**Hand-over note: self-propelled pallet wrapping robot**

I visited a contract packer that wraps mixed pallets in several bays. Many stacks are too unstable to carry to a fixed wrapper. They want a battery robot that drives round a standing pallet and winds stretch film on it. One operator brings it to the next pallet, starts it and walks away. We expect to sell 300 a year.

**Work**
- Pallets of 1,200 × 800 mm, loads up to 2,000 mm high. The film must start within 100 mm of the floor.
- Film rolls: 500 mm wide, 76 mm core, up to 220 mm diameter and 15 kg.
- Film pull set by hand, up to 150 N at any height.
- Travel at 40 m/min; film raised at up to 120 mm/s.
- 3 hours' running per charge, on 24 V at 500 W average. Overnight charging from a 240 V single-phase socket with a standard C13 lead.

**Size**
- Parked with a full roll: at most 1,450 mm long and 1,100 mm wide.
- At most 2,250 mm high on the move, for their doors.
- At most 350 kg with film. One person must be able to push it if it dies in an aisle.

**Safety and surroundings**
- Dry indoor concrete, level, sometimes dusty.
- If it meets a person ahead at full speed, it must stop within 200 mm of first touch.
- The descending film unit must not crush a foot.
- Emergency stop and key switch in 22.5 mm holes, IEC 60947-5-1.

**Also wanted**
- A holder high up for the customer's own 12 mm rod, carrying 1 kg at 200 mm.

**The maker**
A steel fabrication shop. This volume does not carry matched moulds or press dies. Fitters work alone, so one person must be able to take off any cover.

## Design

**What the brief turns into**

The hard case is a full film pull with the film at its highest. The film trails behind the robot, so it pulls the nose up about the rear axle. I size the brake for 170 N, which leaves something over the 150 N asked. With the film's middle at 1,960 mm, the highest the carriage can go, that is 170 × 1.96 = 333 N·m. Most of the layout follows from this moment, the door height and the parking length.

**1. Keeping the nose down**

Driven rear wheels stand 586 mm apart. A steered twin wheel stands 460 mm ahead of them. The mast and film are behind the rear axle, where the film runs off freely.

Two 24 kg batteries sit 0.20 m ahead of the axle and give 96 N·m. Seven 20 mm steel plates on the nose, 74 kg in all, add 74 × 9.81 × 0.38 = 276 N·m.

The alternative is no ballast and batteries further forward. They would have to stand (276 + 96) / 471 N = 0.79 m ahead of the axle. With half a battery, 87 mm, and 180 mm of yielding bumper ahead of that, and 437 mm of film roll behind the axle, the robot would be about 1,490 mm long, against 1,450 allowed.

I estimate 449 N·m holding the nose down with a full roll, which a pull test must confirm. A start ramped to 0.3 m/s² takes 44 N·m, so about 160 N stays on the front wheels.

**2. Following the load without rails**

A foam wheel on an arm touches the load and turns the fork. A tension spring steers toward the load. Straight ahead it gives 400 N × 68 mm = 27 N·m, or 105 N at the wheel's 259 mm lever. A steering motor with distance sensors would add a gearbox and a second drive, plus a safe answer to every sensor fault.

The fork turns 45° right and 53° left. At the right lock the axle's middle turns on a 460 mm radius. A 40 mm rubber buffer ends the right lock; a 25 mm pin in a deck slot ends the left. The kingpin runs in two 6205 bearings, 75 mm between centres. The feeler's height is set over 124 mm.

**3. Driving, and pushing when dead**

At 275 kg with film, rolling takes about 54 N (2 %) and the film 170 N, so 224 N. A bought 24 V, 300 W transaxle, 32:1 with differential, gives 30 N·m, or 300 N at the 100 mm wheels. A start adds 83 N, against a 650 N peak. Its spring-applied brake is released by a cable and a twist-lock knob at the rear, which also keeps the motors off.

**4. A mast lower than the film**

To put the film's top edge at 2,200 mm, a mast as tall as the raised carriage would reach 2,327 mm and miss the door. So a short trolley carries an upright that rises past the mast. The lamp tops out at 1,998 mm.

The mast is a 100 mm channel of 4 mm steel, with two 6 mm rails welded on to leave a 36 mm slot. Eight acetal rollers grip the rails.

The lift is a roller chain, 08B. A 20 mm screw of 4 mm pitch would need 1,800 rpm for 120 mm/s, but whips near 600 rpm over 1.8 m. Carriage and roll are about 37 kg, or 363 N; the 80:1 worm gearmotor gives 800 N and holds the load unpowered.

**5. Film pull that does not change with the roll**

A brake on the core would pull 110/38 = 2.9 times harder at the end of a roll. I brake a rubber-covered 80 mm roller instead, with the film led 225° round it. At a friction of 0.7 that wrap multiplies the pull by 15.6, so the 11 N kept in the film ahead of it holds 170 N.

A knob and spring press a lined disc on the steel head plate: at most 170 N × 40 mm = 6.8 N·m. The rollers are 526 mm long and pass the film by 10 mm or more.

**6. Meeting people**

A 1.2 × 90 mm spring-steel hoop slides 6 mm and opens two switches, then bends while the robot stops. It is 662 mm wide, to cover the hood's 660; a hoop of 566 mm would leave 47 mm of the hood uncovered on each side. With the fork straight, the first steel behind it, the tiller's cheeks, is 181 mm back from the hoop's nose.

A safety mat under the carriage opens the stop circuit when it meets a foot. The emergency stop button, mat relay, both bumper switches and drive brake share one circuit.

**7. Materials and processes**

- **Frames:** S235 plate, mostly 6 to 10 mm, laser cut, welded and powder coated. Holes and edges locate the pieces, so no dies are needed.
- **Welded pins and posts:** turned or sawn S235. Other turned steel parts: free-cutting steel, zinc plated.
- **Hood:** 8 mm ABS, vacuum formed over one raised tool, about 3.9 mm after thinning. It needs draft, 1.2° on the skirt and 4.5° on the sides, and routed openings.
- **Film rollers:** aluminium tube with turned plugs.
- **Guide rollers, pads, core cones:** acetal.
- **Bumper:** spring steel, laser cut and rolled.
- **Bought:** batteries, transaxle, gearmotor, chain, wheels, bearings, buffers, controls, charger. The control board is made.

**8. Cables**

- The tiller's cable passes through the kingpin's 10 mm bore.
- The mast's long leads lie in trunking, clear of the chain. The carriage lead hangs in a loop beside the mast.
- The hood has one loom with one plug, long enough to set the hood down beside the robot.
- There are no hoses.

**9. Assembly**

1. Weld and coat chassis, fork, tiller, mast and carriage frame.
2. Fit transaxle, rear wheels, charger, trip switches and bumper.
3. Bolt on the kingpin housing; raise the fork from below; add steering spring and feeler.
4. Fit the electrical panel.
5. Build the mast with gearmotor and trolley, close the chain through the side window, and bolt the mast on with eight M10 screws.
6. Bolt the carriage to the trolley and load film.
7. Strap in the batteries and stack the weights.
8. Fit the hood, then the tiller.

For service, the tiller's springs are unhooked so that it lies down, and the hood lifts off after four screws.

**10. Check against the brief**

| Target | Verdict |
|---|---|
| Load 2,000 mm; film from 100 mm | Met: film covers 90 to 2,200 mm between the limit switches |
| Pallet corners | To be tested |
| Film roll | Met: a 220 mm roll passes the head plate by 21 mm as it is loaded, and clears the upright's screws by 26 mm |
| Pull 150 N | 170 N estimated; to be tested |
| 40 m/min | Met: 2,100/32 × 0.628 m = 41 |
| Lift 120 mm/s | Met by the gearmotor's rating: 800 N at 120 mm/s, against 363 N |
| 3 h at 500 W | 1,500 of 1,920 Wh; gel batteries give less at this rate, to be tested. Their maker must state at least 63 Ah over three hours, or larger ones are needed |
| Overnight charge | Met: 80 Ah / 12 A = 6.7 h, plus the final taper |
| C13 lead; 22.5 mm devices | Met: C14 inlet, 22.5 mm holes. The parts list must still call for IEC 60947-5-1 |
| 1,450 × 1,100 × 2,250 mm | Met with the carriage down, as it travels between pallets: 1,275 × 1,003 × 1,998 |
| 350 kg | About 275 kg with film; to be weighed |
| Pushed by one person | 54 N plus the worm's drag, which the transaxle's maker must state; to be tested |
| Stop within 200 mm | Missed where the feeler wheel or a flank of the hoop touches first: the wheel leads the hoop by 11 mm with the fork straight, more in a left turn, and trips nothing; the hoop slides only lengthways, and its outer 43 mm on each side stand within 18° of that, so a blow there may bend it aside without a trip. At the hoop's front 140 mm estimated, 170 on dust; to be tested. Before release the hoop must trip even when struck on its flanks, and the feeler wheel and its arm need their own trip in the stop circuit, which the load must not set off. The hoop's give, the stop from each and the feeler's trip at pallet corners are then to be tested |
| Foot under carriage | To be tested, once the lift's run-out from full speed is worked out against the mat's 10 mm of give |
| Dust | Not shown: the control board lies bare under the hood, and needs a coating or cover chosen and tried in dust |
| Rod holder, 1 kg | 2 N·m, held by friction under an M8 nut; that is to be tested. The 12 mm bore leaves the rod no play, so it must be opened a little and the fit tested |
| Cover off by one person | To be tried |

**Weak spots, all to be settled before release**

- The feeler presses harder as the fork steers toward the load: about 275 N on a parallel face at 20°, and past 27° such a face can no longer turn the fork back. So the arm must reach further ahead, or the fork be held short of that angle on a face. Light cartons and the start of a wrap then need a trial.
- If the kingpin took the steering buffer's whole estimated 4.4 kN, the lower bearing would see 9.8 kN, above its 7.8 kN static rating. The kingpin's share has to be worked out: above 3.5 kN, a softer buffer or a larger bearing must go in. This needs a blow test.
- The slotted mast is soft in torsion: 38 N·m would twist it about 4.6° if nothing held its ends. Foot and cap restrain it by an amount to be measured; if the trolley still binds, the mast needs a closed stiffener along it.
- Full pull at full speed puts 170 × 0.68 = 116 W into the head plate. Long series of wraps need a temperature test. Hands pass the plate as film is loaded, so before release plate, disc and the upright's top, which the plate heats, need a guard that lets the heat out, clears the roll and leaves the brake knob free; how hot its outside and the knob get is to be measured.
- The lift has one chain and no fall catch. The chain breaks at 18 kN and carries 0.4. A failed link or key would still drop 37 kg, so before release the trolley needs a catch that grips the rails when it falls. The blow on the mast has to be worked out, and the catch tested by dropping a loaded carriage.

The changes still needed before release are not in the model yet: it lacks a trip for blows on the hoop's flanks, the feeler's trip, the guard over the hot parts, the trolley's catch, the cure for the feeler's 27° limit, the wider rod bore, the control board's coating or cover, and the call for IEC 60947-5-1 in the parts list.

design.py (build123d, millimetres) builds the pieces and their assembly, and ends with product, the parts list, where each made piece names the folder of its shop programs. Its other words: bodies: what moves as one, the first standing still; joins: how the copies of a body hold; joints: a tree, each at 0 in the pose drawn; stops: copies that meet at the end of a range; couples: gears, screws, belts and cables; followers: pushed along until they touch; rolls: how it runs on the floor; springs: their two ends; cables: drawn only; order: each copy with the way it comes from, and how far; show: about six seconds of the product at work; along: threaded on before the wire is fixed; yearly: how many are made in a year; spec: the ratings, loads, sizes and flows of such a product; drives: what moves each axis; tools: tool points with their payload; unit: two parts of one bought reducer or screw. Part 1 of 4:

FILE: design.py
"""Self-propelled pallet wrapping robot. x points to its left, y to its rear; the origin is on the floor under the rear axle."""
import functools
import math
from itertools import accumulate

from build123d import *


sin = lambda degrees: math.sin(math.radians(degrees))
cos = lambda degrees: math.cos(math.radians(degrees))
tan = lambda degrees: math.tan(math.radians(degrees))
BASE = (Align.CENTER, Align.CENTER, Align.MIN)
X, Y, Z = Vector(1, 0, 0), Vector(0, 1, 0), Vector(0, 0, 1)
SIDES = (1, -1)
CLEAR = {3: 3.4, 4: 4.5, 5: 5.5, 6: 6.6, 8: 9, 10: 11, 12: 13.5}  # clearance holes
PITCH = {3: 0.5, 4: 0.7, 5: 0.8, 6: 1.0, 8: 1.25, 10: 1.5, 12: 1.75, 20: 2.5}
BEARINGS = {6204: (20, 47, 14), 6205: (25, 52, 15)}  # bore, outside, width
METAL_FIT, PLASTIC_FIT = 0.02, 0.06  # interference of a bearing in its seat

# Chassis
GROUND, PLATE, FLOOR_T = 25, 8, 10
FLOOR = GROUND + FLOOR_T
SIDE_IN, FRONT_IN, REAR_IN = 300, -290, 116  # inner faces of the side, front and rear plates
SIDE_OUT, FRONT_OUT, REAR_OUT = SIDE_IN + PLATE, FRONT_IN - PLATE, REAR_IN + PLATE
DECK_Z, DECK_R, DECK_TOP = 272, 303, 282
BULKHEAD_Y, BULKHEAD_T, BULKHEAD_WINDOW_AT, BULKHEAD_WINDOW, WELL_X, WELL_TOP, WELL_T = -106, 6, (130, 155), (200, 140), 246, 230, 6
STOP_SCREWS, STOP_SCREW_Z, BATTERY_STOP, SIDE_BUFFER = (-278, -248), 43, (35, 50, 16), (-165, 69)
WEIGHT_R, WEIGHT_X, WEIGHT_REAR, WEIGHT_T, WEIGHTS, WEIGHT_BOLT = (276, 240), 262, -305, 20, (4, 3), (140, -390)  # lower and upper plates
WHEEL_R, WHEEL_W, TREAD, WHEEL_X = 100, 50, 16, 293

# Batteries, 12 V 80 Ah, BCI group 24
BATTERY, TIE_X = (260, 173, 211), 280  # 225 high over the poles
BATTERY_X, BATTERY_Y = BATTERY[0] / 2, FRONT_IN + BATTERY[1] / 2
BATTERY_TOP, POLE_X, POLE_Y, POLE_D, POLE_H, STRAP_T = FLOOR + BATTERY[2], 100, 58, 18, 14, 6
POLES, POLE_FUSE, POWER_LEAD = [s * BATTERY_X + t * POLE_X for s in SIDES for t in SIDES], (30, 30, 34), 7  # from left to right: plus, the link's two, minus
STRAP_Z, STRAP_PAD, STRAP_PAD_X, TIE_TUBE, TIE_L = BATTERY_TOP + 7, (80, 40, 10), 210, (14, 2.5), 245
PLUG_X, PLUG_HALF, PLUG_LAP, PLUG_POLES, PLUG_SCREWS = -60, (48, 36, 16), 15, 16, (20, 19)  # the pack's SB 50 connector, on the strap; screws: from its end, apart
BATTERY_PAD = (50, 16, 7)  # squeezed to 5 as the battery settles; the battery well is welded from outside

# Transaxle
AXLE_D, AXLE_FOOT, AXLE_FOOT_T, AXLE_BOLT_Y, AXLE_END = 25, 212, 10, 36, 236
DIFF_X, DRIVE_WORM_Y, DRIVE_MOTOR_Z, DRIVE_MOTOR, DRIVE_RATIO = -152, -54, 182, (100, 170), 32
WHEEL_KEY = (8, 7, 36)  # DIN 6885
HUB_D, HUB_L, HUB_RIBS, HUB_RIB, HUB_PROUD = 44, 44, 8, (30, 6, 30), 0.5  # rib: radius, width, length; the hub stands proud of the shaft, so that the washer clamps it
RELEASE_PIVOT, RELEASE_ARM, RELEASE_TURN, RELEASE_BRACKET = (-50, 0, 25), 60, 15, (32, 36)  # the brake's hand lever, from the brake's foot
RELEASE_AT, RELEASE_PULL, RELEASE_SLEEVE = (DIFF_X + RELEASE_PIVOT[0], 200), 16, (12, 30)  # its knob, in the right rear plate; sleeve: head, thread
RELEASE_BEND = 55  # radius of both bends in the push-pull cable

# Steering
KING_Y, STEER_RIGHT, STEER_LEFT = -460, 45, 53  # drawn at the right lock, where the spring holds it; the left lock keeps the tiller off the hood's rim
FORK_IN, FORK_FRONT, FORK_REAR, FORK_LOW, FORK_Z = 56.2, -110, 70, 131, 219
FORK_OUT, FORK_TOP, RING_W = FORK_IN + PLATE, FORK_Z + PLATE, 4
HOUSING_Z, HOUSING_H, HOUSING_D, HOUSING_PCD = 270, 90, 66, 82
LOCK_R, LOCK_TURN, LOCK_D, LOCK_PLAY, DISC_D, DISC_T, KING_BORE = 68, 80, 25, 1.5, 46, 12, 10
STEER_BUFFER, STEER_OVERRUN, ARM_PAD, ARM_PAD_BACK = (40, 40), 5, (50, 40, 4), 10  # let go at the left lock, the fork brings 31 J: 19 mm in the rubber, 4.4 degrees
SPRING_EYE, SPRING_ANCHOR, SPRING_RISE = (-42, -54), (-284, -312), 22.5  # the spring runs midway between crown and deck
STEER_SPRING_D, STEER_WIRE, PIN_D, PIN_GROOVE, PIN_HEXAGON = 34, 4.5, 12, 8, (17, 5)  # 200 N at the right lock, 27 N m straight ahead

# Tiller
TILLER_Y, PIVOT_Z, TILLER_TAIL, TILLER_TUBE = -180, 158, 44, (30, 30, 2, 4)  # tube: depth, width, wall, corner
TILLER_RUNS = [("FEED", 270), ("BEND", 45, 420), ("FEED", 270)]
CHEEK_IN, CHEEK_T, TAIL_STOP = 30.2, 6, (TILLER_Y + 40, 166)
BUFFER_Z, TILLER_BUFFER, BUFFER_STUD, BUFFER_EAR = 232, (25, 15), 40, 14  # let go, the tiller brings 4.6 J: 6 mm in the rubber, with no steel in its way
PIVOT_TUBE, PIVOT_L, TILLER_CABLE_Z, CABLE_HOLE = (18, 14), 58, 226, 9
HOOK_Z, HOOK_X, HOOK_BOSS_L, HOOK_SCREW = 290, 23, 32, (8, 16)  # the screw's shoulder
BAR_D, BAR_GROOVE, SPRING_BAR, TILLER_SPRING_D, TILLER_WIRE = 10, 7, (TILLER_Y + 23, 184), 14, 2.3
LOOP_D, LOOP_WALL, LOOP_L, LOOP_W, LOOP_R, LOOP_START = 20, 1.5, 240, 170, 40, -166
BOX_TUBE, BOX_L, BOX_FOOT_T, BOX_BUTTONS, JOG_HOLE, BOX_SCREW = (40, 40, 3, 5), 100, 3, (22, 48), 12, (-10, 10)

# Feeler
ARM_TUBE, ARM_Y, ARM_Z, ARM_BOLTS, ARM_TIP = (50, 30, 2, 4), -61, 185, (72, 44), 38
ARM_RUNS = [("FEED", 20), ("BEND", 28, 150), ("FEED", 78), ("TURN", 90), ("BEND", 30, 90), ("FEED", 152), ("TURN", 180), ("BEND", 30, 90), ("FEED", 123)]
FEELER_D, FEELER_W, FEELER_Z, FEELER_HUB, FEELER_RIM = 260, 85, 124, 72, 118
FEELER_BUSH_D, FEELER_BUSH_HEAD, FEELER_KNOB_Z, THIN_NUT, BUSH_FLATS = 25, 12, 346, 10, 32

# Bumper
BUMPER_T, BUMPER_H, BUMPER_Z, BUMPER_NOSE, BUMPER_TRAVEL = 1.2, 90, 80, -838, 6  # beyond its slide the hoop itself gives 175 mm, with 310 N at most; from full speed the robot stops in 140
BUMPER_RUNS = [("FEED", 54), ("BEND", 72, 243), ("FEED", 6), ("BEND", 18, 880), ("FEED", 85)]  # half, inner radii; the hoop is as wide as the hood
CARRIER_Z, CARRIER_T, CARRIER_REAR, CARRIER_FRONT = 80, 4, -306, -337
POSTS, POST_NECK, POST_GROOVE, POST_TOP = [(205, -319), (240, -385)], 12, 9, 115
BUMPER_BOLTS, BUMPER_BOLT_Z, BUMPER_HOOK = (-326, -356), 103, (240, -317)
BUMPER_SPRING_Z, SMALL_SPRING_D, SMALL_WIRE = CARRIER_Z + CARRIER_T + SPRING_RISE, 12, 1.2
TRIP_X, TRIP_Y, TRIP_Z, TRIP_BODY, TRIP_SCREWS, TRIP_CABLE_Y, DECK_CABLE_HOLE = 165, -310, 58, (36, 20, 32), 24, -312, 12

# Mast and lift
MAST, MAST_FRONT, MAST_T, MAST_TOP, RAIL_T, SLOT = 100, 55, 4, 1970, 6, 36
MAST_IN, MAST_REAR, MAST_Z = MAST_FRONT + MAST_T, MAST_FRONT + MAST, FLOOR + FLOOR_T
FOOT_BOLTS, WING_BOLTS = [(s * 82, y) for s in SIDES for y in (66, 94)], [(82, 150), (82, 190)]
CAP_T, CAP_SCREWS, CAP_SCREW_Z = 6, (75, 138), 1954
IDLER_LOCK_Z, UPPER_LIMIT_Z, CLIP_Z, LOWER_LIMIT_Z = 1867, 1743, 719, 109
LIMIT_BODY, LIMIT_NOSE, LIMIT_DOWEL, LIMIT_HOLE = (18, 32), 9, 10, (-28, 100)  # nose above and dowel below each switch's screw; the lower one's lead
CHAIN_PITCH, TEETH, CHAIN_LINKS, CHAIN_Y, LIFT_Z = 12.7, 15, 288, 90, 180  # ISO 606 08B-1
SPROCKET_R = CHAIN_PITCH / 2 / sin(180 / TEETH)
IDLER_Z = LIFT_Z + (CHAIN_LINKS - TEETH) / 2 * CHAIN_PITCH
LIFT, LIFT_RATIO, LIFT_WORM, LIFT_MOTOR_Z, LIFT_MOTOR = 1630, 80, (40, 0), 255, (80, 145)
LIFT_BOLTS, LIFT_PILOT, LIFT_SHAFT_D = [(s * 86, LIFT_Z + dz) for s in SIDES for dz in (-34, 34)], 72, 18
IDLER_T, IDLER_COLLAR, GUARD_T, TAKE_UP = 12, 13, 2, (-3, 11)  # take-up: how far the idler can be set down and up
TENSION_Y, LAMP_Y, LAMP, LAMP_SCREWS = MAST_IN + IDLER_T / 2, 107, (36, 64, 22), [(-9, 86), (9, 86)]
POST_Y, POST_Z, POST_L, SOCKET_X, SOCKET_D, SOCKET_WALL, SOCKET_L, SOCKET_KNOB = 100, 1888, 38, 18, 24, 6, 90, 80
LOOM_X, TRUNKING, TRUNKING_Z = -29.5, (25, 16, 1.2), (362, 1820)  # width, depth, wall
LOOM_HOLE, LEAD_HOLE, CLAMP_Y, CLAMP_H, CLAMP_SCREW = (-28, 345), (71, 1150), 125, 14, 14  # the carriage's lead leaves the mast's right wall
WINDOW_AT, WINDOW = (105, 270), (66, 96)  # in the mast's left wall, under the hood: the chain is laid and closed through it
COVER, COVER_T, COVER_SCREWS = (78, 126), 1.5, [(90, WINDOW_AT[1] + s * 56) for s in SIDES]

# Trolley and film carriage
BAR, BAR_Y, BAR_Z = (30, 75, 225), 120, 80
ROLLER_D, ROLLER_W, ROLLER_Z, ROLLER_PLAY, STUB_L = 36, 16, (100, 285), 0.25, 80
ROLLER_Y = (MAST_REAR - RAIL_T - ROLLER_D / 2 - ROLLER_PLAY, MAST_REAR + ROLLER_D / 2 + ROLLER_PLAY)
PAD_Y, PAD_T, PAD_SCREWS = 157, 10, 14
END_STOP_Y, END_STOP_L, END_BUFFER, END_STUD = 131, 35, (25, 20), 20  # each switch trips 10 mm before its buffer, which then has 15 mm or more before any steel meets
ANCHOR_T, ANCHOR_SCREWS, ANCHOR_NOTCH, FLAG_Z, UPRIGHT_BOLTS = 6, [(133, 170), (133, 210)], (14, 13), (113, 127), (140, 245)
LINK_PINS, LINK_HOLES, LINK_T, LINK_IN, CHAIN_PIN = [LIFT_Z + k * CHAIN_PITCH for k in (4, 5)], 25.4, 1.6, 11.6, 4.45  # ISO 606 K2 attachment
PIN_BORE = 3.98  # for a 4 m6 dowel
TRAY_Z, TRAY_T, HEAD_Z, UPRIGHT, UPRIGHT_X, UPRIGHT_Y = 42, 8, 616, (60, 40, 6), -40, BAR_Y + BAR[1]
TRAY_TOP, HEAD_TOP, HEAD_BOLTS = TRAY_Z + TRAY_T, HEAD_Z + TRAY_T, [(-28, 224), (-3, 207)]
# The film runs from the roll round the entry idler, 225 degrees round the braked roller, and out round the exit idler.
ROLL_AT, ENTRY_AT, BRAKE_AT, EXIT_AT, PHOTOCELL_AT, HEAD_CABLE = (80, 327), (-145, 228), (-135, 300), (-225, 222), (-190, 206), (-50, 208)
FILM_W, FILM_D, CORE_D = 500, 180, 76  # a 500 mm roll on a 76 mm core, partly used; a full one of 250 mm runs 10 mm clear of all, and the rollers stand 10 mm past the film, on a 510 mm core too
SPINDLE_D, COLLAR_T, CONE_D, CONE_FLANGE, CONE_RECESS = 24, 6, 96, 24, (56, 45)
ROLL_Z, THRUST_WASHER, ROLL_SPRING_D, ROLL_WIRE, ROLL_SPRING_L = TRAY_TOP + COLLAR_T + CONE_FLANGE, (44, 25, 4), 31, 2.5, 38
UNIT_H, UNIT_BOLTS, SHAFT_D, PLUG_HUB, PLUG_L, PLUG_BORE = 16, 48, 12, 2, 20, 14  # KFL001 flange bearings
FILM_TUBE_L = HEAD_Z - TRAY_TOP - 2 * (UNIT_H + PLUG_HUB + 2)
BRAKE_TUBE, IDLER_TUBE, RUBBER_D, LINING_T, BRAKE_DISC_T = (70, 3), (40, 3), 80, 3, 8
BRAKE_SPRING_D, BRAKE_WIRE, BRAKE_SPRING_L, BRAKE_D, LINING_BORE = 28, 4, 36, 125, 80
MAT_T, JUNCTION, JUNCTION_AT, JUNCTION_PITCH = 16, (50, 30, 22), (218, 400), 62

# Electrics
PANEL_X, PANEL_Z, PANEL_T, PANEL_BOLTS = (-92, 215), (232, 535), 2, [(-60, 250), (180, 250)]
CLINCH_HOLE, STANDOFF_HOLE = 5.4, 4.2
BOARD_AT, BOARD, BOARD_HOLES, STANDOFF = (10, 428), (170, 110), (160, 100), 10
CONTROLLER_AT, CONTACTOR_AT, FUSE_AT, MAT_RELAY_AT, GROMMETS_AT = (-10, 318), (155, 440), (165, 370), (-30, 512), [(110, 305), (170, 305)]
CHARGER_AT, CHARGER, INLET_AT, EARTH_AT = (40, -70), (200, 66, 84), (222, 160), (215, 85)
TERMINALS = {  # the board's plugs, from its middle, y down
    "supply": (63, 47), "lift motor": (36, 45.5), "lift encoder": (14, 47), "left trip": (-3, 47), "right trip": (-16, 47), "traction": (-31, 47), "drive": (-57, 47),
    "tiller": (-77, 22), "lower limit": (-77, 0), "upper limit": (-77, -20), "carriage": (-62, -47), "lamp": (-43, -47), "mat relay": (-19, -47), "hood": (30, -47), "contactor": (77, -25)}
POWER_PITCH, LOOM_BLOCK, LOOM_BLOCK_AT = 5.7, (40, 70, 20), (20, -25)
PLATE_LIFT, KEYPAD_T, DISPLAY_AT, DISPLAY, DISPLAY_STUDS = 1.4, 2, (-33, -57), (33, 60), 76
KEYS = [(u, v) for u in (-44, -19) for v in (7, 33)] + [(u, v) for u in (13, 38) for v in (7, 33, 59)] + [(11, -57)]
START_KEY, STOP_TRAVEL, GASKET, SQUEEZED = (36, -57), 4, 2, (1.3, 1.1, 1.5, 1.6)  # each device's bezel above the curved wall

# Hood
HOOD_WALL, TRIM_R = 3.9, 9  # 8 mm sheet, as it thins over the tool
NOSE_Y, RIM_R, RIM_Z, RIM_TOP, RIM_END = -245, 330, 265, 290, -288  # the rim is an arc about NOSE_Y
PAD_EDGE, PAD_CORNER, COVE, COVE_TURN = 9, 15, 4, 83
SIDE_X, SIDE_DRAFT, SKIRT_DRAFT = 317, 4.5, 1.2
BACK_Y, BACK_DRAFT, BACK_R = 144, 2, 32
DOME_W, DOME_L, DOME_H, DOME_Y, DOME_FULL = 332, 304, 385, 100, 2.3  # half width, length, height, its place, fullness
DOME_SLOPE, DOME_BOW = 0.04, 0.00047  # fall of the crown toward the nose
DOME_TAPER, TAPER_Y, TAPER_L = 42, -140, 300  # the dome narrows toward the nose
SPINE_RISE, SPINE_W, SPINE_FLANK = 14, 120, 50
COLLAR_RISE, COLLAR_Y, COLLAR_FLANK, COLLAR_GAP = 13, -20, 60, 105
SKIRT = [(-176, 125), (-266, 226), (-266, RIM_Z)]
ARCH = [(-150, 125), (-125, 178), (-70, 214), (66, 214), (108, 178), (108, GROUND)]
ARCH_LIP = [(-192, -30), (-168, 134), (-142, 191), (-76, 233), (72, 233), (116, 194), (123, -30)]
LIP_X, LIP_DEEP, LIP_DRAFT, LIP_ROOT = 325, 17, 30, 4
BACK_GAP_X, BACK_GAP_Z, NOTCH_GAP = 280, 240, 4
HOOD_SIDE_SCREW, HOOD_SEAT_X = (-238, 250), 316
RIM_PAD_R, RIM_PAD_TURN = 309, 45
HOOD_BACK_SCREW, HOOD_SEAT_Y, SPOT_FACE = (200, 262), 133.5, 18

# Controls
KEYPAD = Plane(Location((191, -164, 564), (15, 34, -3)))
KEYPAD_W, KEYPAD_L, KEYPAD_WINDOW, FLAT_BLEND = 150, 250, (114, 206), 70
KEYPAD_SCREWS, WELL_NUT_HOLE = [(u, v) for u in (-38, 63) for v in (-114, 114)], 8
STOP_AT, KEY_AT, BUTTONS_AT = (-7, -180), (44, 586), [(0, 464), (48, 464)]
PANEL_HOLE, BEZEL_D = 22.5, 29  # IEC 60947-5-1, 22 mm panel devices
WALL_SAG = (0.5, 1.2, 0.2, 0)  # how far the curved wall falls away under each of them


# ---------------------------------------------------------------- placing and common features
def at(x, y, z, way=Z):
    """A place whose z points along way."""
    return Plane((x, y, z), z_dir=way, x_dir=Y if abs(Vector(way).normalized().X) > 0.99 else X - Vector(way).normalized() * Vector(way).normalized().X).location


up = lambda z: Location((0, 0, z))
across = lambda y: Plane.XZ.offset(-y).location  # a plate drawn in (x, z), with its rear face at y
along = lambda x: Plane.YZ.offset(x).location  # a plate drawn in (y, z), with its right face at x
FLIP = Location((0, 0, 0), (180, 0, 0))
both = lambda points: [(s * x, *rest) for x, *rest in points for s in SIDES]
mirrored = lambda half: [*half, *((-x, y) for x, y in half[::-1])]


def holes(d, *points):
    with Locations(*points):
        Circle(d / 2, mode=Mode.SUBTRACT)


def round_corners(sketch, r, *points):
    fillet([sketch.vertices().sort_by_distance((*p, 0))[0] for p in points], r)


def half_section(*points):
    """The half section (r, z) of a round piece."""
    with BuildSketch(Plane.XZ) as s:
        Polygon(*points, align=None)
    return s.sketch


def rod(d, length, place=Location(), mode=Mode.ADD):
    with Locations(place):
        Cylinder(d / 2, length, align=BASE, mode=mode)


def bore(d, depth, place=Location()):
    """A plain hole that goes in at place, against its z."""
    rod(d, depth, place * up(-depth), Mode.SUBTRACT)


def tapped_hole(d, depth, place):
    """A blind thread that goes in at place, against its z; the tap drill runs three pitches deeper."""
    core, end = round(d - PITCH[d] + 0.01, 1) / 2, -depth - 3 * PITCH[d]
    section = half_section((0, 0), (0, end - 0.6 * core), (core, end), (core, -depth), (d / 2, -depth), (d / 2, 0))
    add(Solid.revolve(section.face(), 360, Axis.Z).moved(place), mode=Mode.SUBTRACT)


def block(x, y, z, mode=Mode.ADD):
    """A box between the pairs of limits."""
    with Locations((sum(x) / 2, sum(y) / 2, sum(z) / 2)):
        Box(*(abs(b - a) for a, b in (x, y, z)), mode=mode)


def ring(outside, inside, length):
    with BuildPart() as p:
        rod(outside, length)
        rod(inside, length, mode=Mode.SUBTRACT)
    return p.part


def box_section(depth, width, wall, corner):
    with BuildSketch() as s:
        RectangleRounded(depth, width, corner)
        RectangleRounded(depth - 2 * wall, width - 2 * wall, corner - wall, mode=Mode.SUBTRACT)
    return s.sketch


def stations(runs):
    """Along a bender's runs (FEED, BEND, TURN) from the origin up z, bending toward x: each run with its start and its axis; then the end."""
    place, turn = Location(), 0
    for kind, amount, *radius in runs:
        if kind == "TURN":
            turn += amount
        elif kind == "FEED":
            yield place, amount, None
            place = place * up(amount)
        else:
            centre, way = Vector(cos(turn), sin(turn)) * radius[0], Vector(-sin(turn), cos(turn))
            yield place, amount, Axis(centre, way).located(place)
            place = place * Location(centre) * Location((0, 0, 0), way, amount) * Location(-centre)
    yield place, 0, None


end_of = lambda runs: list(stations(runs))[-1][0]


def bent(section, runs):
    """The section, fed and bent along the runs."""
    with BuildPart() as p:
        for place, amount, axis in stations(runs):
            if axis:
                revolve(section.moved(place), axis, amount)
            elif amount:
                extrude(section.moved(place), amount)
    return p.part


def flange(t, edge, out, width, height, way=1):
    """A flange on a base that lies on z = 0 to t: bent at edge, with inner radius t, up (way 1) or down; height is overall."""
    with BuildSketch() as section:
        Rectangle(t, width)
    start = Plane((*edge, t / 2), z_dir=out, x_dir=Z * way).location
    return bent(section.sketch, [("BEND", 90, 1.5 * t), ("FEED", height - 2 * t)]).moved(start)


# ---------------------------------------------------------------- standard parts
CAP_HEADS = {3: (5.5, 2.5), 4: (7, 3), 5: (8.5, 4), 6: (10, 5), 8: (13, 6), 10: (16, 8)}  # ISO 4762: head, key
BUTTON_HEADS = {4: (7.6, 2.2, 2.5), 6: (10.5, 3.3, 4), 8: (14, 4.4, 5), 10: (17.5, 5.5, 6)}  # ISO 7380: head, height, key
NUTS = {3: (5.5, 2.4), 6: (10, 5.2), 8: (13, 6.8), 20: (30, 18)}  # ISO 4032: flats, height
WASHERS = {6: (12, 6.4, 1.6), 12: (24, 13, 2.5), 20: (37, 21, 3)}  # ISO 7089


def hexagon(flats, height, place=Location(), mode=Mode.ADD):
    add(Solid.extrude(Face(Wire.make_polygon([(flats / 2 / cos(30) * cos(a), flats / 2 / cos(30) * sin(a)) for a in range(0, 360, 60)])), Z * height).moved(place), mode=mode)


shank = lambda d, length: [(0, -length), (d / 2 - 0.5, -length), (d / 2, 0.5 - length), (d / 2, 0)]


@functools.cache
def make_cap_screw(d, length):
    head, key = CAP_HEADS[d]
    with BuildPart() as p:
        revolve(half_section(*shank(d, length), (head / 2, 0), (head / 2, 0.9 * d), (head / 2 - 0.1 * d, d), (0, d)), Axis.Z)
        hexagon(key, d, up(0.45 * d), Mode.SUBTRACT)
    return p.part


@functools.cache
def make_button_screw(d, length):
    head, high, key = BUTTON_HEADS[d]
    with BuildPart() as p:
        revolve(half_section(*shank(d, length), (head / 2, 0), (head / 2, 0.15 * high), (0.45 * head, 0.4 * high), (0.2 * head, high), (0, high)), Axis.Z)
        hexagon(key, high, up(0.4 * high), Mode.SUBTRACT)
    return p.part


@functools.cache
def make_nut(d, height=None, insert=0):
    """ISO 4032; with a height ISO 4035; with an insert ISO 7040."""
    flats, height = NUTS[d][0], height or NUTS[d][1]
    with BuildPart() as p:
        hexagon(flats, height)
        revolve(half_section((0, 0), (flats / 2, 0), (0.6 * flats, 0.08 * flats), (0.6 * flats, height - 0.08 * flats), (flats / 2, height), (0, height)), Axis.Z, mode=Mode.INTERSECT)
        if insert:
            revolve(half_section((0, height), (0.47 * flats, height), (0.4 * flats, height + insert), (0, height + insert)), Axis.Z)
        rod(d, height + insert, mode=Mode.SUBTRACT)
    return p.part


@functools.cache
def make_washer(d):
    return ring(*WASHERS[d])


@functools.cache
def make_e_clip():
    """DIN 6799, size 9."""
    with BuildPart() as p:
        add(ring(18.5, 9, 1.1))
        block((0, 10), (-3.8, 3.8), (0, 1.1), Mode.SUBTRACT)
    return p.part


@functools.cache
def make_bearing_ring(number, outer):
    inside, outside, width = BEARINGS[number]
    race = inside + 0.32 * (outside - inside)
    return ring(outside, race + 0.1, width) if outer else ring(race, inside, width)


@functools.cache
def make_star_knob(d, hub, height, thread, stud=0):
    """A seven-lobed knob with a blind thread, or with a stud below z = 0."""
    with BuildPart() as p:
        with BuildSketch(Plane.XY.offset(0.55 * height)):
            Circle(d / 2)
            with PolarLocations(0.6 * d, 7):
                Circle(0.16 * d, mode=Mode.SUBTRACT)
        extrude(amount=0.45 * height)
        revolve(half_section((0, 0), (d / 2 + 1, 0), (d / 2 + 1, 0.82 * height), (0.38 * d, height), (0, height)), Axis.Z, mode=Mode.INTERSECT)
        revolve(half_section((0, 0), (hub / 2, 0), (hub / 2, 0.4 * height), (0.38 * d, 0.56 * height), (0, 0.56 * height)), Axis.Z)
        if stud:
            rod(thread, stud, up(-stud))
        else:
            rod(thread, 0.7 * height, mode=Mode.SUBTRACT)
    return p.part


def make_buffer(d, length, thread, stud):
    """A rubber buffer on z = 0, with its stud below."""
    with BuildPart() as p:
        revolve(half_section(*shank(thread, stud), (d / 2, 0), (d / 2, length - 3), (d / 2 - 3, length), (0, length)), Axis.Z)
    return p.part


def make_side_buffer():
    """A rubber buffer with a tapped plate; it presses on the battery's end."""
    with BuildPart() as p:
        length = SIDE_IN - BATTERY[0] + 0.5
        revolve(half_section((0, 0), (10, 0), (10, length - 3), (7, length), (0, length)), Axis.Z)
        bore(6, 10, FLIP)
    return p.part


def make_shoulder_screw():
    """ISO 7379; its shoulder stands on z = 0."""
    d, length = HOOK_SCREW
    with BuildPart() as p:
        revolve(half_section(*shank(6, 11), (d / 2, 0), (d / 2, length), (6.5, length), (6.5, length + 5), (6, length + 5.5), (0, length + 5.5)), Axis.Z)
        hexagon(4, 4, up(length + 2.2), Mode.SUBTRACT)
    return p.part


def make_key(width, height, length):
    """DIN 6885 A, along z."""
    with BuildPart() as p:
        with BuildSketch(Plane.YZ):
            SlotOverall(length, width, rotation=90)
        extrude(amount=height)
    return p.part


@functools.cache
def make_grommet(hole, wall, inside):
    """Its flange lies below z = 0; its bead snaps through the wall."""
    with BuildPart() as p:
        r, lip, bead = hole / 2, hole / 2 + 3, 0.575 * hole
        revolve(half_section((inside / 2, -2), (lip, -2), (lip, 0), (r, 0), (r, wall), (bead, wall), (bead, wall + 2), (inside / 2, wall + 2)), Axis.Z)
    return p.part


# ---------------------------------------------------------------- hood
def ease(s):
    """0 to 1 along an S-curve."""
    s = min(max(s, 0), 1)
    return s * s * (3 - 2 * s)


def blend(a, b, width):
    """The inner of two surfaces, with the corner between them rounded."""
    return max(a, b) + max(width - abs(a - b), 0) ** 3 / (6 * width * width)


def off_skin(x, y, z):
    """How far a point stands off the hood's skin: dome, spine, rear collar, keypad flat and side wall."""
    ahead, forward = max(NOSE_Y - y, 0), DOME_Y - y
    high = max(DOME_H - DOME_SLOPE * forward - DOME_BOW * forward**2, 100)
    wide = DOME_W - DOME_TAPER * ease((TAPER_Y - y) / TAPER_L)
    plan, up = math.hypot(x / wide, ahead / DOME_L), max(z - RIM_TOP, 0) / high
    dome = ((plan**DOME_FULL + up**DOME_FULL) ** (1 / DOME_FULL) - 1) * DOME_L
    spine, collar = ease((SPINE_W - abs(x)) / SPINE_FLANK), ease((y - COLLAR_Y) / COLLAR_FLANK)
    skin = dome - SPINE_RISE * spine - COLLAR_RISE * collar * (1 - ease((COLLAR_GAP - abs(x)) / SPINE_FLANK))
    u, v, w = (x * a + y * b + z * c - shift for a, b, c, shift in keypad_axes())
    beside = math.hypot(max(abs(u) - KEYPAD_W / 2, 0), max(abs(v) - KEYPAD_L / 2, 0))
    skin += (w - skin) * ease((FLAT_BLEND + 8 - beside) / FLAT_BLEND) * ease(2 + w / FLAT_BLEND)
    wall = math.hypot(x, ahead) - SIDE_X + blend((z - RIM_Z) * tan(SKIRT_DRAFT), (z - RIM_TOP) * tan(SIDE_DRAFT), 1)
    return blend(skin, wall, 14)


@functools.cache
def keypad_axes():
    return [(*axis, axis.dot(KEYPAD.origin)) for axis in (KEYPAD.x_dir, KEYPAD.y_dir, KEYPAD.z_dir)]


def skin_slope(p):
    height = off_skin(*p)
    return height, [(off_skin(*(v + 0.1 * (i == k) for i, v in enumerate(p))) - height) / 0.1 for k in range(3)]


def to_skin(start, way, depth=0):
    """The point on a ray from inside that lies depth under the skin."""
    reach = SIDE_X
    for _ in range(20):
        point = [s + reach * w for s, w in zip(start, way)]
        height, slope = skin_slope(point)
        gap = height / max(math.hypot(*slope), 0.5) + depth
        reach -= 0.8 * gap
        if abs(gap) < 0.005:
            break
    return Vector(*point)


def on_skin(start, way=X):
    """The plane that touches the hood where a ray from inside leaves it."""
    point = to_skin(tuple(start), tuple(way))
    normal = Vector(*skin_slope(tuple(point))[1])
    return Plane(point, x_dir=Vector(0, 1, 0).cross(normal), z_dir=normal)


def hood_arch(y, lean, depth):
    """A section that stands on the floor at y, leans forward, and lies depth under the skin."""
    ray = lambda h, a: to_skin((0, y - h * sin(lean), h * cos(lean)), (cos(a), -sin(a) * sin(lean), sin(a) * cos(lean)), depth)
    crown = ray(300, 90).Z / cos(lean)
    knee = max(crown - 300, crown / 4)
    leg = [knee * k / 8 for k in range(8)]
    points = [*(ray(h, 0) for h in leg), *(ray(knee, 3 * k) for k in range(61)), *(ray(h, 180) for h in leg[::-1])]
    steps = [0, *accumulate([3] * 8 + [1] * 60 + [3] * 8)]
    return Wire([Edge.make_spline(points, parameters=steps), Edge.make_line(points[-1], points[0])])


def raised_pad(top, outline, deep, draft, wall):
    """The outline on the plane top, drafted and with a round edge, less the wall."""
    with BuildPart() as p:
        with BuildSketch(top.offset(-wall)):
            add(outline)
            if wall:
                offset(amount=-wall * (1 - sin(draft)) / cos(draft))
        extrude(amount=-deep, taper=-draft)
        fillet(p.faces().sort_by(Axis(top.origin, top.z_dir))[-1].edges(), PAD_EDGE - wall)
    return p.part


def rim_cove(wall):
    """The bevel in the corner between dome and rim; it dwindles at both ends."""
    sections = []
    for turn in range(-COVE_TURN, COVE_TURN + 1, 2):
        leg = COVE * (1 - 0.8 * ease((abs(turn) + 6 - COVE_TURN) / 6)) + wall * (2 - math.sqrt(2))
        out = Vector(sin(turn), -cos(turn))
        corner = to_skin((0, NOSE_Y, RIM_TOP - wall), tuple(out), wall)
        sections.append(Wire.make_polygon([corner + out * a + Z * b for a, b in ((leg + 1, -1), (leg - 14, 14), (leg - 14, -1))]))
    return Solid.make_loft(sections)


@functools.cache
def hood_body(wall):
    """The hood as a solid; with wall, the room inside it, which is the forming tool."""
    corner, edge = BACK_Y - BACK_R, BACK_R - wall
    arches = [(corner + edge * sin(a), BACK_DRAFT, BACK_R - edge * cos(a)) for a in (88, 66, 44, 22, 0)]
    arches += [(corner * (8 - k) / 8, BACK_DRAFT, wall) for k in range(1, 9)]
    arches += [(-11 * k, BACK_DRAFT + 1.7 * k, wall) for k in range(1, 31)]
    with BuildSketch() as rim:
        with Locations((0, NOSE_Y)):
            Circle(RIM_R)
        Polygon(*mirrored([(RIM_R + 50, -700), (RIM_R + 50, RIM_END - 70), (RIM_R - 50, RIM_END + 70)]), align=None, mode=Mode.INTERSECT)
        fillet(rim.vertices(), PAD_CORNER)
    with BuildSketch() as arch:
        Polygon(*ARCH_LIP[::-1], align=None)
        fillet(arch.vertices(), PAD_CORNER)
    face = Plane((LIP_X + RIM_Z * tan(SKIRT_DRAFT), 0, 0), x_dir=Y, z_dir=(cos(SKIRT_DRAFT), 0, sin(SKIRT_DRAFT)))
    lip = raised_pad(face, arch.sketch, LIP_DEEP, LIP_DRAFT, wall)
    with BuildPart() as body:
        add(Solid.make_loft([hood_arch(*arch) for arch in arches]))
        add([lip, lip.mirror(Plane.YZ)])
        split(bisect_by=Plane.XY.offset(10))
        dome = body.faces().sort_by(SortBy.AREA)[-1]
        fillet([e for e in dome.edges() if e.center().Z > 11 and abs(e.center().X) > 300], LIP_ROOT + wall)
        add(raised_pad(Plane.XY.offset(RIM_TOP), rim.sketch, RIM_TOP - 12, SKIRT_DRAFT, wall))
        add(rim_cove(wall))
    return body.part


def side_trim():
    """What is routed off the hood, seen from the side (y, z)."""
    with BuildSketch() as s:
        Polygon((-620, -30), (ARCH[-1][0], -30), *ARCH[::-1], *SKIRT, (-620, RIM_Z), align=None)
        fillet([v for v in s.vertices() if v.Y > 0 and v.X > -600], TRIM_R)
    return s.sketch


def back_trim():
    """The opening in the hood's back wall (x, z)."""
    with BuildSketch() as s:
        RectangleRounded(2 * BACK_GAP_X, 2 * BACK_GAP_Z, TRIM_R)
    return s.sketch


def mast_notch():
    with BuildSketch() as s:
        with Locations((0, MAST_FRONT - NOTCH_GAP + 100)):
            RectangleRounded(MAST + 2 * NOTCH_GAP, 200, TRIM_R)
    return s.sketch


def keypad_window():
    """The window behind the keypad, seen from above."""
    with BuildSketch() as s:
        corners = [KEYPAD.from_local_coords((a * KEYPAD_WINDOW[0] / 2, b * KEYPAD_WINDOW[1] / 2)) for a, b in ((1, 1), (-1, 1), (-1, -1), (1, -1))]
        Polygon(*((c.X, c.Y) for c in corners), align=None)
        fillet(s.vertices(), TRIM_R)
    return s.sketch


def hood_seats():
    """Where the hood screws bear: spot faces in the back wall and in the sides."""
    back = [Plane((s * HOOD_BACK_SCREW[0], HOOD_SEAT_Y, HOOD_BACK_SCREW[1]), z_dir=Y) for s in SIDES]
    return back + [Plane((s * HOOD_SEAT_X, *HOOD_SIDE_SCREW), z_dir=X * s) for s in SIDES]


def panel_seats():
    """Stop button, key switch, reset button and manual button."""
    return [on_skin(KEYPAD.from_local_coords((*STOP_AT, -SIDE_X)), KEYPAD.z_dir), *(on_skin((0, y, z)) for y, z in (KEY_AT, *BUTTONS_AT))]


def make_hood():
    with BuildPart() as cuts:
        for seat in panel_seats():
            with Locations(seat):
                Cylinder(PANEL_HOLE / 2, 24)
        with Locations(KEYPAD):
            with Locations(*KEYPAD_SCREWS):
                Cylinder(WELL_NUT_HOLE / 2, 24)
        for seat in hood_seats():
            with Locations(seat):
                Cylinder(CLEAR[6] / 2, 14)
                Cylinder(SPOT_FACE / 2, 5, align=BASE)
    with BuildPart() as p:
        add(hood_body(0))
        add(hood_body(HOOD_WALL), mode=Mode.SUBTRACT)
        split(bisect_by=Plane.XY.offset(GROUND))
        extrude(Plane.YZ * side_trim(), amount=400, both=True, mode=Mode.SUBTRACT)
        extrude(Plane.XZ.offset(-BACK_Y) * back_trim(), amount=40, both=True, mode=Mode.SUBTRACT)
        extrude(mast_notch() + keypad_window(), amount=800, mode=Mode.SUBTRACT)
        add(cuts.part, mode=Mode.SUBTRACT)
    return p.part


# ---------------------------------------------------------------- chassis
BUMPER_END = Plane((0, BUMPER_NOSE, BUMPER_Z), z_dir=X, x_dir=Y).location * Location((BUMPER_T / 2, 0, 0))
BUMPER_MID = [(kind, amount, *(r + BUMPER_T / 2 for r in radius)) for kind, amount, *radius in BUMPER_RUNS]
BUMPER_IN = (BUMPER_END * end_of(BUMPER_MID)).position.X - BUMPER_T / 2
TRIP_BOLTS = both([(TRIP_X + s * TRIP_SCREWS / 2, TRIP_Y) for s in SIDES])
AXLE_BOLTS = both([(AXLE_FOOT, s * AXLE_BOLT_Y) for s in SIDES])
CHARGER_BOLTS = [(CHARGER_AT[0] + s * (CHARGER[0] / 2 + 9), CHARGER_AT[1]) for s in SIDES]
HOUSING_BOLTS = [(HOUSING_PCD / 2 * cos(a), HOUSING_PCD / 2 * sin(a)) for a in range(45, 360, 90)]
RIM_PADS = both([(RIM_PAD_R * sin(RIM_PAD_TURN), NOSE_Y - RIM_PAD_R * cos(RIM_PAD_TURN))])
SOCKET_SCREWS = [(PLUG_X + PLUG_SCREWS[0], s * PLUG_SCREWS[1] / 2) for s in SIDES]
INLET_BOLTS = [(INLET_AT[0], INLET_AT[1] + s * 20) for s in SIDES]


def make_floor_plate():
    (inner_x, inner_y), (outer_x, outer_y), well = *POSTS, WELL_X + WELL_T
    lobes = [(TRIP_X - 22, TRIP_Y - 12), (inner_x - 20, inner_y - 10), (outer_x - 16, outer_y - 16), (outer_x + 16, outer_y - 16)]
    half = [(TRIP_X - 22, FRONT_OUT), *lobes, (outer_x + 34, FRONT_OUT), (SIDE_IN, FRONT_OUT), (SIDE_IN, BULKHEAD_Y), (well, BULKHEAD_Y),
            (well, REAR_IN - 8), (SIDE_IN, REAR_IN - 8), (SIDE_IN, REAR_OUT), (60, REAR_OUT), (50, MAST_REAR + 5)]
    with BuildPart() as p:
        with BuildSketch() as s:
            Polygon(*mirrored(half), align=None)
            round_corners(s, 10, *both(lobes))
            holes(10, *AXLE_BOLTS, *FOOT_BOLTS)
            holes(POST_NECK + 0.3, *both(POSTS))
            holes(8, *both([(TIE_X, BATTERY_Y)]))
            holes(6, *CHARGER_BOLTS, EARTH_AT)
            holes(4, *TRIP_BOLTS)
        extrude(amount=FLOOR_T)
    return p.part


def make_side_plate():
    with BuildPart() as p:
        with BuildSketch():
            Polygon((FRONT_OUT, GROUND), (BULKHEAD_Y, GROUND), (BULKHEAD_Y, DECK_TOP), (FRONT_OUT, DECK_TOP), align=None)
            holes(CLEAR[6], *((y, STOP_SCREW_Z) for y in STOP_SCREWS), SIDE_BUFFER)
            holes(6, HOOD_SIDE_SCREW)
        extrude(amount=PLATE)
    return p.part


def make_front_plate():
    with BuildPart() as p:
        with BuildSketch():
            Polygon(*mirrored([(SIDE_IN, FLOOR), (SIDE_IN, DECK_Z)]), align=None)
        extrude(amount=PLATE)
    return p.part


def make_bulkhead():
    with BuildPart() as p:
        with BuildSketch():
            Polygon(*mirrored([(SIDE_IN, FLOOR), (SIDE_IN, DECK_Z)]), align=None)
            holes(6, *PANEL_BOLTS)
            with Locations(*both([BULKHEAD_WINDOW_AT])):
                RectangleRounded(*BULKHEAD_WINDOW, 20, mode=Mode.SUBTRACT)
        extrude(amount=BULKHEAD_T)
    return p.part


def make_well_plate():
    with BuildPart() as p:
        with BuildSketch():
            Polygon((BULKHEAD_Y, FLOOR), (REAR_IN, FLOOR), (REAR_IN, WELL_TOP), (BULKHEAD_Y, WELL_TOP), align=None)
            with Locations((0, WELL_TOP)):
                SlotCenterToCenter(2 * (WELL_TOP - WHEEL_R), AXLE_D + 7, rotation=90, mode=Mode.SUBTRACT)
        extrude(amount=WELL_T)
    return p.part


def rear_plate_outline():
    with BuildSketch() as s:
        Polygon((MAST / 2 + 12, FLOOR), (SIDE_IN - 2, FLOOR), (SIDE_IN - 2, DECK_TOP - 4), (MAST / 2 + 12, DECK_TOP - 4), align=None)
        holes(CLEAR[10], *WING_BOLTS)
        holes(6, HOOD_BACK_SCREW)
    return s.sketch


def make_right_rear_plate():
    with BuildPart() as p:
        with BuildSketch():
            add(rear_plate_outline())
            holes(12, (-RELEASE_AT[0], RELEASE_AT[1]))
        extrude(amount=PLATE)
    return p.part


def make_left_rear_plate():
    with BuildPart() as p:
        with BuildSketch():
            add(rear_plate_outline())
            with Locations(INLET_AT):
                RectangleRounded(20, 28, 3, mode=Mode.SUBTRACT)  # IEC 60320 C14 inlet
            holes(3, *INLET_BOLTS)
        extrude(amount=PLATE)
    return p.part


def nose_segment(radius, rear):
    reach = math.sqrt(radius**2 - (rear - NOSE_Y) ** 2)
    with BuildSketch() as s:
        with BuildLine():
            ThreePointArc((-reach, rear), (0, NOSE_Y - radius), (reach, rear))
            Line((reach, rear), (-reach, rear))
        make_face()
    return s.sketch


def weight_plate(radius, gap):
    """The stack keeps the steered wheels down when the film drags at the top of the mast; it is notched for the kingpin and the trip cables."""
    with BuildPart() as p:
        with BuildSketch() as s:
            add(nose_segment(radius, WEIGHT_REAR))
            Rectangle(2 * WEIGHT_X, 2000, mode=Mode.INTERSECT)
            with Locations((0, KING_Y - 50)):
                SlotCenterToCenter(100, gap, rotation=90, mode=Mode.SUBTRACT)
            with Locations(*both([(TRIP_X, TRIP_CABLE_Y + 20)])):
                SlotCenterToCenter(40, 24, rotation=90, mode=Mode.SUBTRACT)
            fillet(s.vertices().group_by(Axis.Y)[-1] + s.vertices().group_by(Axis.Y)[0], 6)
            holes(CLEAR[10], *both([WEIGHT_BOLT]))
        extrude(amount=WEIGHT_T)
    return p.part


def make_nose_weight():
    return weight_plate(WEIGHT_R[0], 108)


def make_top_weight():
    return weight_plate(WEIGHT_R[1], HOUSING_D + 6)


def make_deck():
    """Its slot ends the left lock; at the right lock the feeler arm lies on its buffer, and the slot runs on."""
    short = math.degrees(2 * math.asin(LOCK_PLAY / 2 / LOCK_R))
    with BuildPart() as p:
        with BuildSketch():
            add(nose_segment(DECK_R, FRONT_IN))
            with Locations(*RIM_PADS):
                Circle(10)
            with Locations((0, KING_Y)):
                Circle(HOUSING_D / 2 + 0.2, mode=Mode.SUBTRACT)
                holes(8, *HOUSING_BOLTS)
                SlotArc(Edge.make_circle(LOCK_R, start_angle=LOCK_TURN - STEER_RIGHT - STEER_OVERRUN + short, end_angle=LOCK_TURN + STEER_LEFT - short), LOCK_D + 2 * LOCK_PLAY, mode=Mode.SUBTRACT)
            holes(CLEAR[8], SPRING_ANCHOR)
            holes(10, *both([WEIGHT_BOLT]))
            holes(DECK_CABLE_HOLE, *both([(TRIP_X, TRIP_CABLE_Y)]))
        extrude(amount=DECK_TOP - DECK_Z)
    return p.part


@functools.cache
def make_battery():
    with BuildPart() as p:
        with BuildSketch():
            RectangleRounded(*BATTERY[:2], 8)
        extrude(amount=BATTERY[2])
        for s in SIDES:
            rod(POLE_D, POLE_H, at(s * POLE_X, POLE_Y, BATTERY[2]))
            with Locations((s * 60, -50, BATTERY[2])):
                Box(80, 24, 8, mode=Mode.SUBTRACT)
    return p.part


def make_pole_cover():
    """A rubber boot that is stretched over the pole and its lead's clamp; the clamp is left out."""
    r, lead = POLE_D / 2 - 0.3, POWER_LEAD / 2 + 0.2
    with BuildPart() as p:
        revolve(half_section((r, 0), (r + 5, 0), (r + 4, POLE_H + 2), (lead + 2, POLE_H + 6), (lead + 2, POLE_H + 12), (lead, POLE_H + 12), (lead, POLE_H), (r, POLE_H)), Axis.Z)
    return p.part


def make_pole_fuse():
    """In its insulating cover, clamped on a pole of the link: no short between the pack's ends gets round it."""
    with BuildPart() as p:
        with BuildSketch():
            RectangleRounded(*POLE_FUSE[:2], 4)
        extrude(amount=POLE_FUSE[2])
        bore(POLE_D, POLE_H, FLIP)
    return p.part


def plug_half():
    """Along x from its leads' end; the two halves are alike, and lap over each other."""
    long, wide, high = PLUG_HALF
    with BuildPart() as p:
        block((0, long), (-wide / 2, wide / 2), (-high / 2, high / 2))
        fillet(p.edges().filter_by(Axis.X), 2)
        block((long - PLUG_LAP, long), (-wide, wide), (0, high), Mode.SUBTRACT)
        for x, y in SOCKET_SCREWS:
            bore(CLEAR[3], high, at(x - PLUG_X, y, high / 2))
    return p.part


def make_battery_socket():
    return plug_half()


def make_battery_plug():
    """Pulled, it leaves nothing live but the covered poles and their leads to the socket."""
    return plug_half()


def make_battery_stop():
    """Flat bar beside each battery; its own x runs in from the side plate."""
    with BuildPart() as p:
        Box(*BATTERY_STOP)
        for y in STOP_SCREWS:
            tapped_hole(6, 12, at(-BATTERY_STOP[0] / 2, y - sum(STOP_SCREWS) / 2, 0, -X))
    return p.part


def make_battery_strap():
    with BuildPart() as p:
        with BuildSketch():
            RectangleRounded(2 * TIE_X + 30, 40, 8)
            holes(CLEAR[8], *both([(TIE_X, 0)]))
            holes(3, *SOCKET_SCREWS)
        extrude(amount=STRAP_T)
    return p.part


def make_tie_rod():
    with BuildPart() as p:
        rod(8, TIE_L, up(-TIE_L))
    return p.part


def make_tie_spacer():
    """The nut clamps the strap on it, so that only the foam presses on the battery."""
    return ring(TIE_TUBE[0], TIE_TUBE[0] - 2 * TIE_TUBE[1], STRAP_Z - FLOOR)


def make_foam_pad(*size):
    with BuildPart() as p:
        Box(*size, align=BASE)
    return p.part


# ---------------------------------------------------------------- drive
def make_tread():
    with BuildPart() as p:
        add(ring(2 * WHEEL_R, 2 * (WHEEL_R - TREAD), WHEEL_W).moved(up(-WHEEL_W / 2)))
        fillet(p.edges().filter_by(GeomType.CIRCLE).sort_by(SortBy.RADIUS)[-2:], 6)
    return p.part

def wheel_centre():
    r, w = WHEEL_R - TREAD, WHEEL_W / 2
    face = [(0, w), (30, w), (36, w - 4), (r - 12, w - 4), (r - 7, w), (r, w)]
    return half_section(*((a, -b) for a, b in face), *face[::-1])


def make_front_wheel():
    _, seat, deep = BEARINGS[6204]
    with BuildPart() as p:
        revolve(wheel_centre(), Axis.Z)
        bore(38, WHEEL_W, up(WHEEL_W / 2))
        for turn in (Location(), FLIP):
            bore(seat - PLASTIC_FIT, deep, turn * up(WHEEL_W / 2))
    return p.part


HUB_FACE = HUB_L - WHEEL_W / 2


def hub_blank():
    """Steel, with ribs that pass the torque to the polyamide cast round it."""
    reach, wide, length = HUB_RIB
    with BuildPart() as p:
        rod(HUB_D, HUB_L, up(-WHEEL_W / 2))
        with Locations((0, 0, HUB_FACE - HUB_L / 2)):
            with PolarLocations(reach / 2, HUB_RIBS):
                Box(reach, wide, length)
    return p.part


def make_wheel_hub():
    with BuildPart() as p:
        add(hub_blank())
        bore(AXLE_D, HUB_L, up(HUB_FACE))
        block((0, AXLE_D / 2 + 3.3), (-WHEEL_KEY[0] / 2, WHEEL_KEY[0] / 2), (-WHEEL_W, WHEEL_W), Mode.SUBTRACT)
    return p.part


def make_rear_wheel():
    with BuildPart() as p:
        revolve(wheel_centre(), Axis.Z)
        add(hub_blank(), mode=Mode.SUBTRACT)
        bore(32, WHEEL_W - HUB_L, up(WHEEL_W / 2))
    return p.part


def make_transaxle_housing():
    """Axle tubes, differential drum, worm barrel and feet, about the axle's middle."""
    top = DRIVE_MOTOR_Z - WHEEL_R
    with BuildPart() as p:
        rod(44, 2 * AXLE_END, at(-AXLE_END, 0, 0, X))
        rod(122, 76, at(DIFF_X - 38, 0, 0, X))
        rod(52, top + 48, at(DIFF_X, DRIVE_WORM_Y, -48))
        rod(DRIVE_MOTOR[0], 10, at(DIFF_X, DRIVE_WORM_Y, top - 10))
        for s in SIDES:
            x = s * AXLE_FOOT
            block((x - 16, x + 16), (-50, 50), (FLOOR - WHEEL_R, FLOOR - WHEEL_R + AXLE_FOOT_T))
            block((x - 16, x + 16), (-20, 20), (FLOOR - WHEEL_R, 0))
        for x, y in AXLE_BOLTS:
            bore(CLEAR[10], AXLE_FOOT_T, at(x, y, FLOOR - WHEEL_R + AXLE_FOOT_T))
        rod(AXLE_D + 3.1, 2 * AXLE_END, at(-AXLE_END, 0, 0, X), Mode.SUBTRACT)
        rod(108, 62, at(DIFF_X - 31, 0, 0, X), Mode.SUBTRACT)
        bore(30, top + 30, at(DIFF_X, DRIVE_WORM_Y, top))
        bore(15.1, top + 42, at(DIFF_X, DRIVE_WORM_Y, top))
    return p.part


SHAFT_END = WHEEL_X + HUB_FACE - HUB_PROUD
KEY_X = SHAFT_END - WHEEL_KEY[2] / 2 - 4


def half_shaft(length):
    """From its outer end at z = 0 inward: the wheel's seat, the shoulder, the journal."""
    seat = HUB_L - HUB_PROUD
    with BuildPart() as p:
        revolve(half_section((0, 0), (0, -length), (14, -length), (14, -seat), (AXLE_D / 2, -seat), (AXLE_D / 2, -1), (AXLE_D / 2 - 1, 0)), Axis.Z)
        add(make_key(*WHEEL_KEY).moved(Location((AXLE_D / 2 - 4, 0, KEY_X - SHAFT_END))), mode=Mode.SUBTRACT)
        tapped_hole(8, 18, Location())
    return p.part


def make_left_half_shaft():
    length = SHAFT_END - DIFF_X - 15
    with BuildPart() as p:
        add(half_shaft(length))
        rod(60, 15.9, up(-length))
    return p.part


def make_right_half_shaft():
    length = SHAFT_END + DIFF_X + 14.9
    with BuildPart() as p:
        add(half_shaft(length))
        rod(-2 * DRIVE_WORM_Y - 25, 26, up(-length))
        rod(60, 45.8, up(-length))
    return p.part


def motor_shell(d, length, rotor):
    """A permanent-magnet motor's yoke, magnets and end shields on z = 0."""
    with BuildPart() as p:
        revolve(half_section((7.55, 0), (d / 2, 0), (d / 2, 16), (d / 2 - 1.5, 16), (d / 2 - 1.5, length - 32), (d / 2, length - 32), (d / 2, length), (7.55, length),
                             (7.55, length - 10), (rotor / 2 + 0.6, length - 10), (rotor / 2 + 0.6, 12), (7.55, 12)), Axis.Z)
    return p.part


def armature(d, length, worm_z, worm_d, tail):
    """Worm, shaft, lamination stack and commutator, from the motor's face."""
    with BuildPart() as p:
        rod(15, length + tail + 40 - worm_z, up(worm_z - 40))
        rod(worm_d, 50, up(worm_z - 25))
        rod(d, length - 62, up(12.1))
        rod(0.55 * d, 39.8, up(length - 49.9))
    return p.part


def make_drive_motor():
    return motor_shell(*DRIVE_MOTOR, 68)


def make_drive_rotor():
    return armature(68, DRIVE_MOTOR[1], WHEEL_R - DRIVE_MOTOR_Z, 24, 30)


def make_drive_brake():
    """With the pivot of its hand lever, and the bracket for the release cable's sheath; its switch lies inside."""
    x, y, z = RELEASE_PIVOT
    with BuildPart() as p:
        revolve(half_section((7.6, 0), (44, 0), (44, 10), (40, 10), (40, 14), (44, 14), (44, 38), (26, 38), (26, 52), (0, 52), (0, 32), (7.6, 32)), Axis.Z)
        rod(8, 16, at(x + 10, y, z, -X))
        rod(14, 5.8, at(x + 10, y, z, -X))
        rod(14, 1.8, at(x - 4.2, y, z, -X))
        block((x - 8, x + 34), RELEASE_BRACKET, (z - 9, z + 9))
        block((x - 8, x + 8), RELEASE_BRACKET, (z, z + RELEASE_ARM + 8))
        bore(5.2, 10, at(x, RELEASE_BRACKET[1], z + RELEASE_ARM, Y))
    return p.part


def make_brake_lever():
    """About its pivot; pulled, it lifts the brake and opens the stop circuit, and the brake's springs bring it back."""
    with BuildPart() as p:
        with BuildSketch(Plane.YZ):
            SlotCenterPoint((0, RELEASE_ARM / 2), (0, 0), 14)
            holes(8.1, (0, 0))
        extrude(amount=4, both=True)
    return p.part


def make_release_sleeve():
    """The release cable's end fitting: its head on z = 0, M12 below."""
    head, thread = RELEASE_SLEEVE
    with BuildPart() as p:
        hexagon(17, head / 2)
        rod(12, thread + head, up(-thread))
        bore(6.1, thread + head, up(head))
    return p.part


def make_release_knob():
    """Pulled and given a quarter turn, it locks in its sleeve, so that the robot can be pushed; the turn is left out."""
    head, thread = RELEASE_SLEEVE
    with BuildPart() as p:
        rod(6, thread + head, up(-thread))
        rod(14, 14, up(head))
        with BuildSketch(Plane.XY.offset(head + 14)):
            SlotOverall(56, 14)
        extrude(amount=12)
        fillet(p.edges().group_by(Axis.Z)[-1], 4)
    return p.part


# ---------------------------------------------------------------- bumper
def make_bumper_strip():
    """Its nose lies on z = 0 and its legs rise along z."""
    with BuildSketch() as section:
        Rectangle(BUMPER_T, BUMPER_H)
    with BuildPart() as p:
        add(bent(section.sketch, BUMPER_MID).moved(Plane((0, 0, BUMPER_T / 2), z_dir=X, x_dir=Z).location))
        mirror(about=Plane.YZ)
        for y in BUMPER_BOLTS:
            bore(CLEAR[6], 700, at(350, BUMPER_Z - BUMPER_BOLT_Z, y - BUMPER_NOSE, X))
    return p.part


def make_bumper_carrier():
    (outer_x, outer_y), edge, t = POSTS[1], BUMPER_IN - 2 * CARRIER_T, CARRIER_T
    ear = (BUMPER_BOLTS[1] - 16, BUMPER_BOLTS[0] + 16)
    corners = [(outer_x - 40, CARRIER_FRONT), (outer_x - 16, outer_y - 20), (outer_x + 18, outer_y - 20)]
    with BuildPart() as p:
        with BuildSketch() as s:
            Polygon(*mirrored([*corners, (edge, ear[0]), (edge, CARRIER_REAR)]), align=None)
            round_corners(s, 8, *both(corners))
            with Locations(*((x, y - BUMPER_TRAVEL / 2) for x, y in both(POSTS))):
                SlotOverall(POST_NECK + BUMPER_TRAVEL, POST_NECK + 1.5, rotation=90, mode=Mode.SUBTRACT)
            holes(CLEAR[8], *both([BUMPER_HOOK]))
            with Locations(*both([(TRIP_X, CARRIER_REAR)])):
                SlotOverall(34, 14, rotation=90, mode=Mode.SUBTRACT)  # for the trip switches' cables
        extrude(amount=t)
        for side in SIDES:
            add(flange(t, (side * edge, sum(ear) / 2), X * side, ear[1] - ear[0], BUMPER_BOLT_Z - CARRIER_Z + 12))
            add(flange(t, (side * TRIP_X, CARRIER_FRONT), -Y, 30, CARRIER_Z + t - TRIP_Z + 10, -1))
        for y in BUMPER_BOLTS:
            bore(CLEAR[6], 700, at(350, y, BUMPER_BOLT_Z - CARRIER_Z, X))
    return p.part


POST_CLIP_Z = CARRIER_Z + CARRIER_T + WASHERS[12][2] + 0.7


def make_guide_post():
    """On the floor plate at z = 0: spigot, shoulder for the carrier, clip groove, groove for the spring's hook."""
    r, seat, clip, hook, top = POST_NECK / 2, *(z - FLOOR for z in (CARRIER_Z, POST_CLIP_Z, BUMPER_SPRING_Z, POST_TOP))
    with BuildPart() as p:
        revolve(half_section((0, -8), (r - 0.5, -8), (r, -7.5), (r, 0), (10, 0), (10, seat), (r, seat), (r, clip), (4.5, clip), (4.5, clip + 1.15), (r, clip + 1.15),
                             (r, hook - 1), (POST_GROOVE / 2, hook - 1), (POST_GROOVE / 2, hook + 1), (r, hook + 1), (r, top - 1), (r - 1, top), (0, top)), Axis.Z)
    return p.part


def make_trip_switch():
    w, d, h = TRIP_BODY
    with BuildPart() as p:
        with BuildSketch():
            RectangleRounded(w, d, 3)
            holes(CLEAR[4], *both([(TRIP_SCREWS / 2, 0)]))
        extrude(amount=h)
        bore(7.1, d - 3, at(0, -d / 2, TRIP_Z - FLOOR, -Y))
    return p.part


def make_trip_plunger():
    with BuildPart() as p:
        rod(7, 30)
    return p.part


def make_steering_spring():
    return ring(STEER_SPRING_D, STEER_SPRING_D - 2 * STEER_WIRE, math.dist(*STEER_HOOKS))


def make_tiller_spring():
    return ring(TILLER_SPRING_D, TILLER_SPRING_D - 2 * TILLER_WIRE, math.dist(*tiller_hooks(1)))


def make_bumper_spring():
    return ring(SMALL_SPRING_D, SMALL_SPRING_D - 2 * SMALL_WIRE, math.dist(*bumper_hooks(1)))


def make_brake_spring():
    return ring(BRAKE_SPRING_D, BRAKE_SPRING_D - 2 * BRAKE_WIRE, BRAKE_SPRING_L)
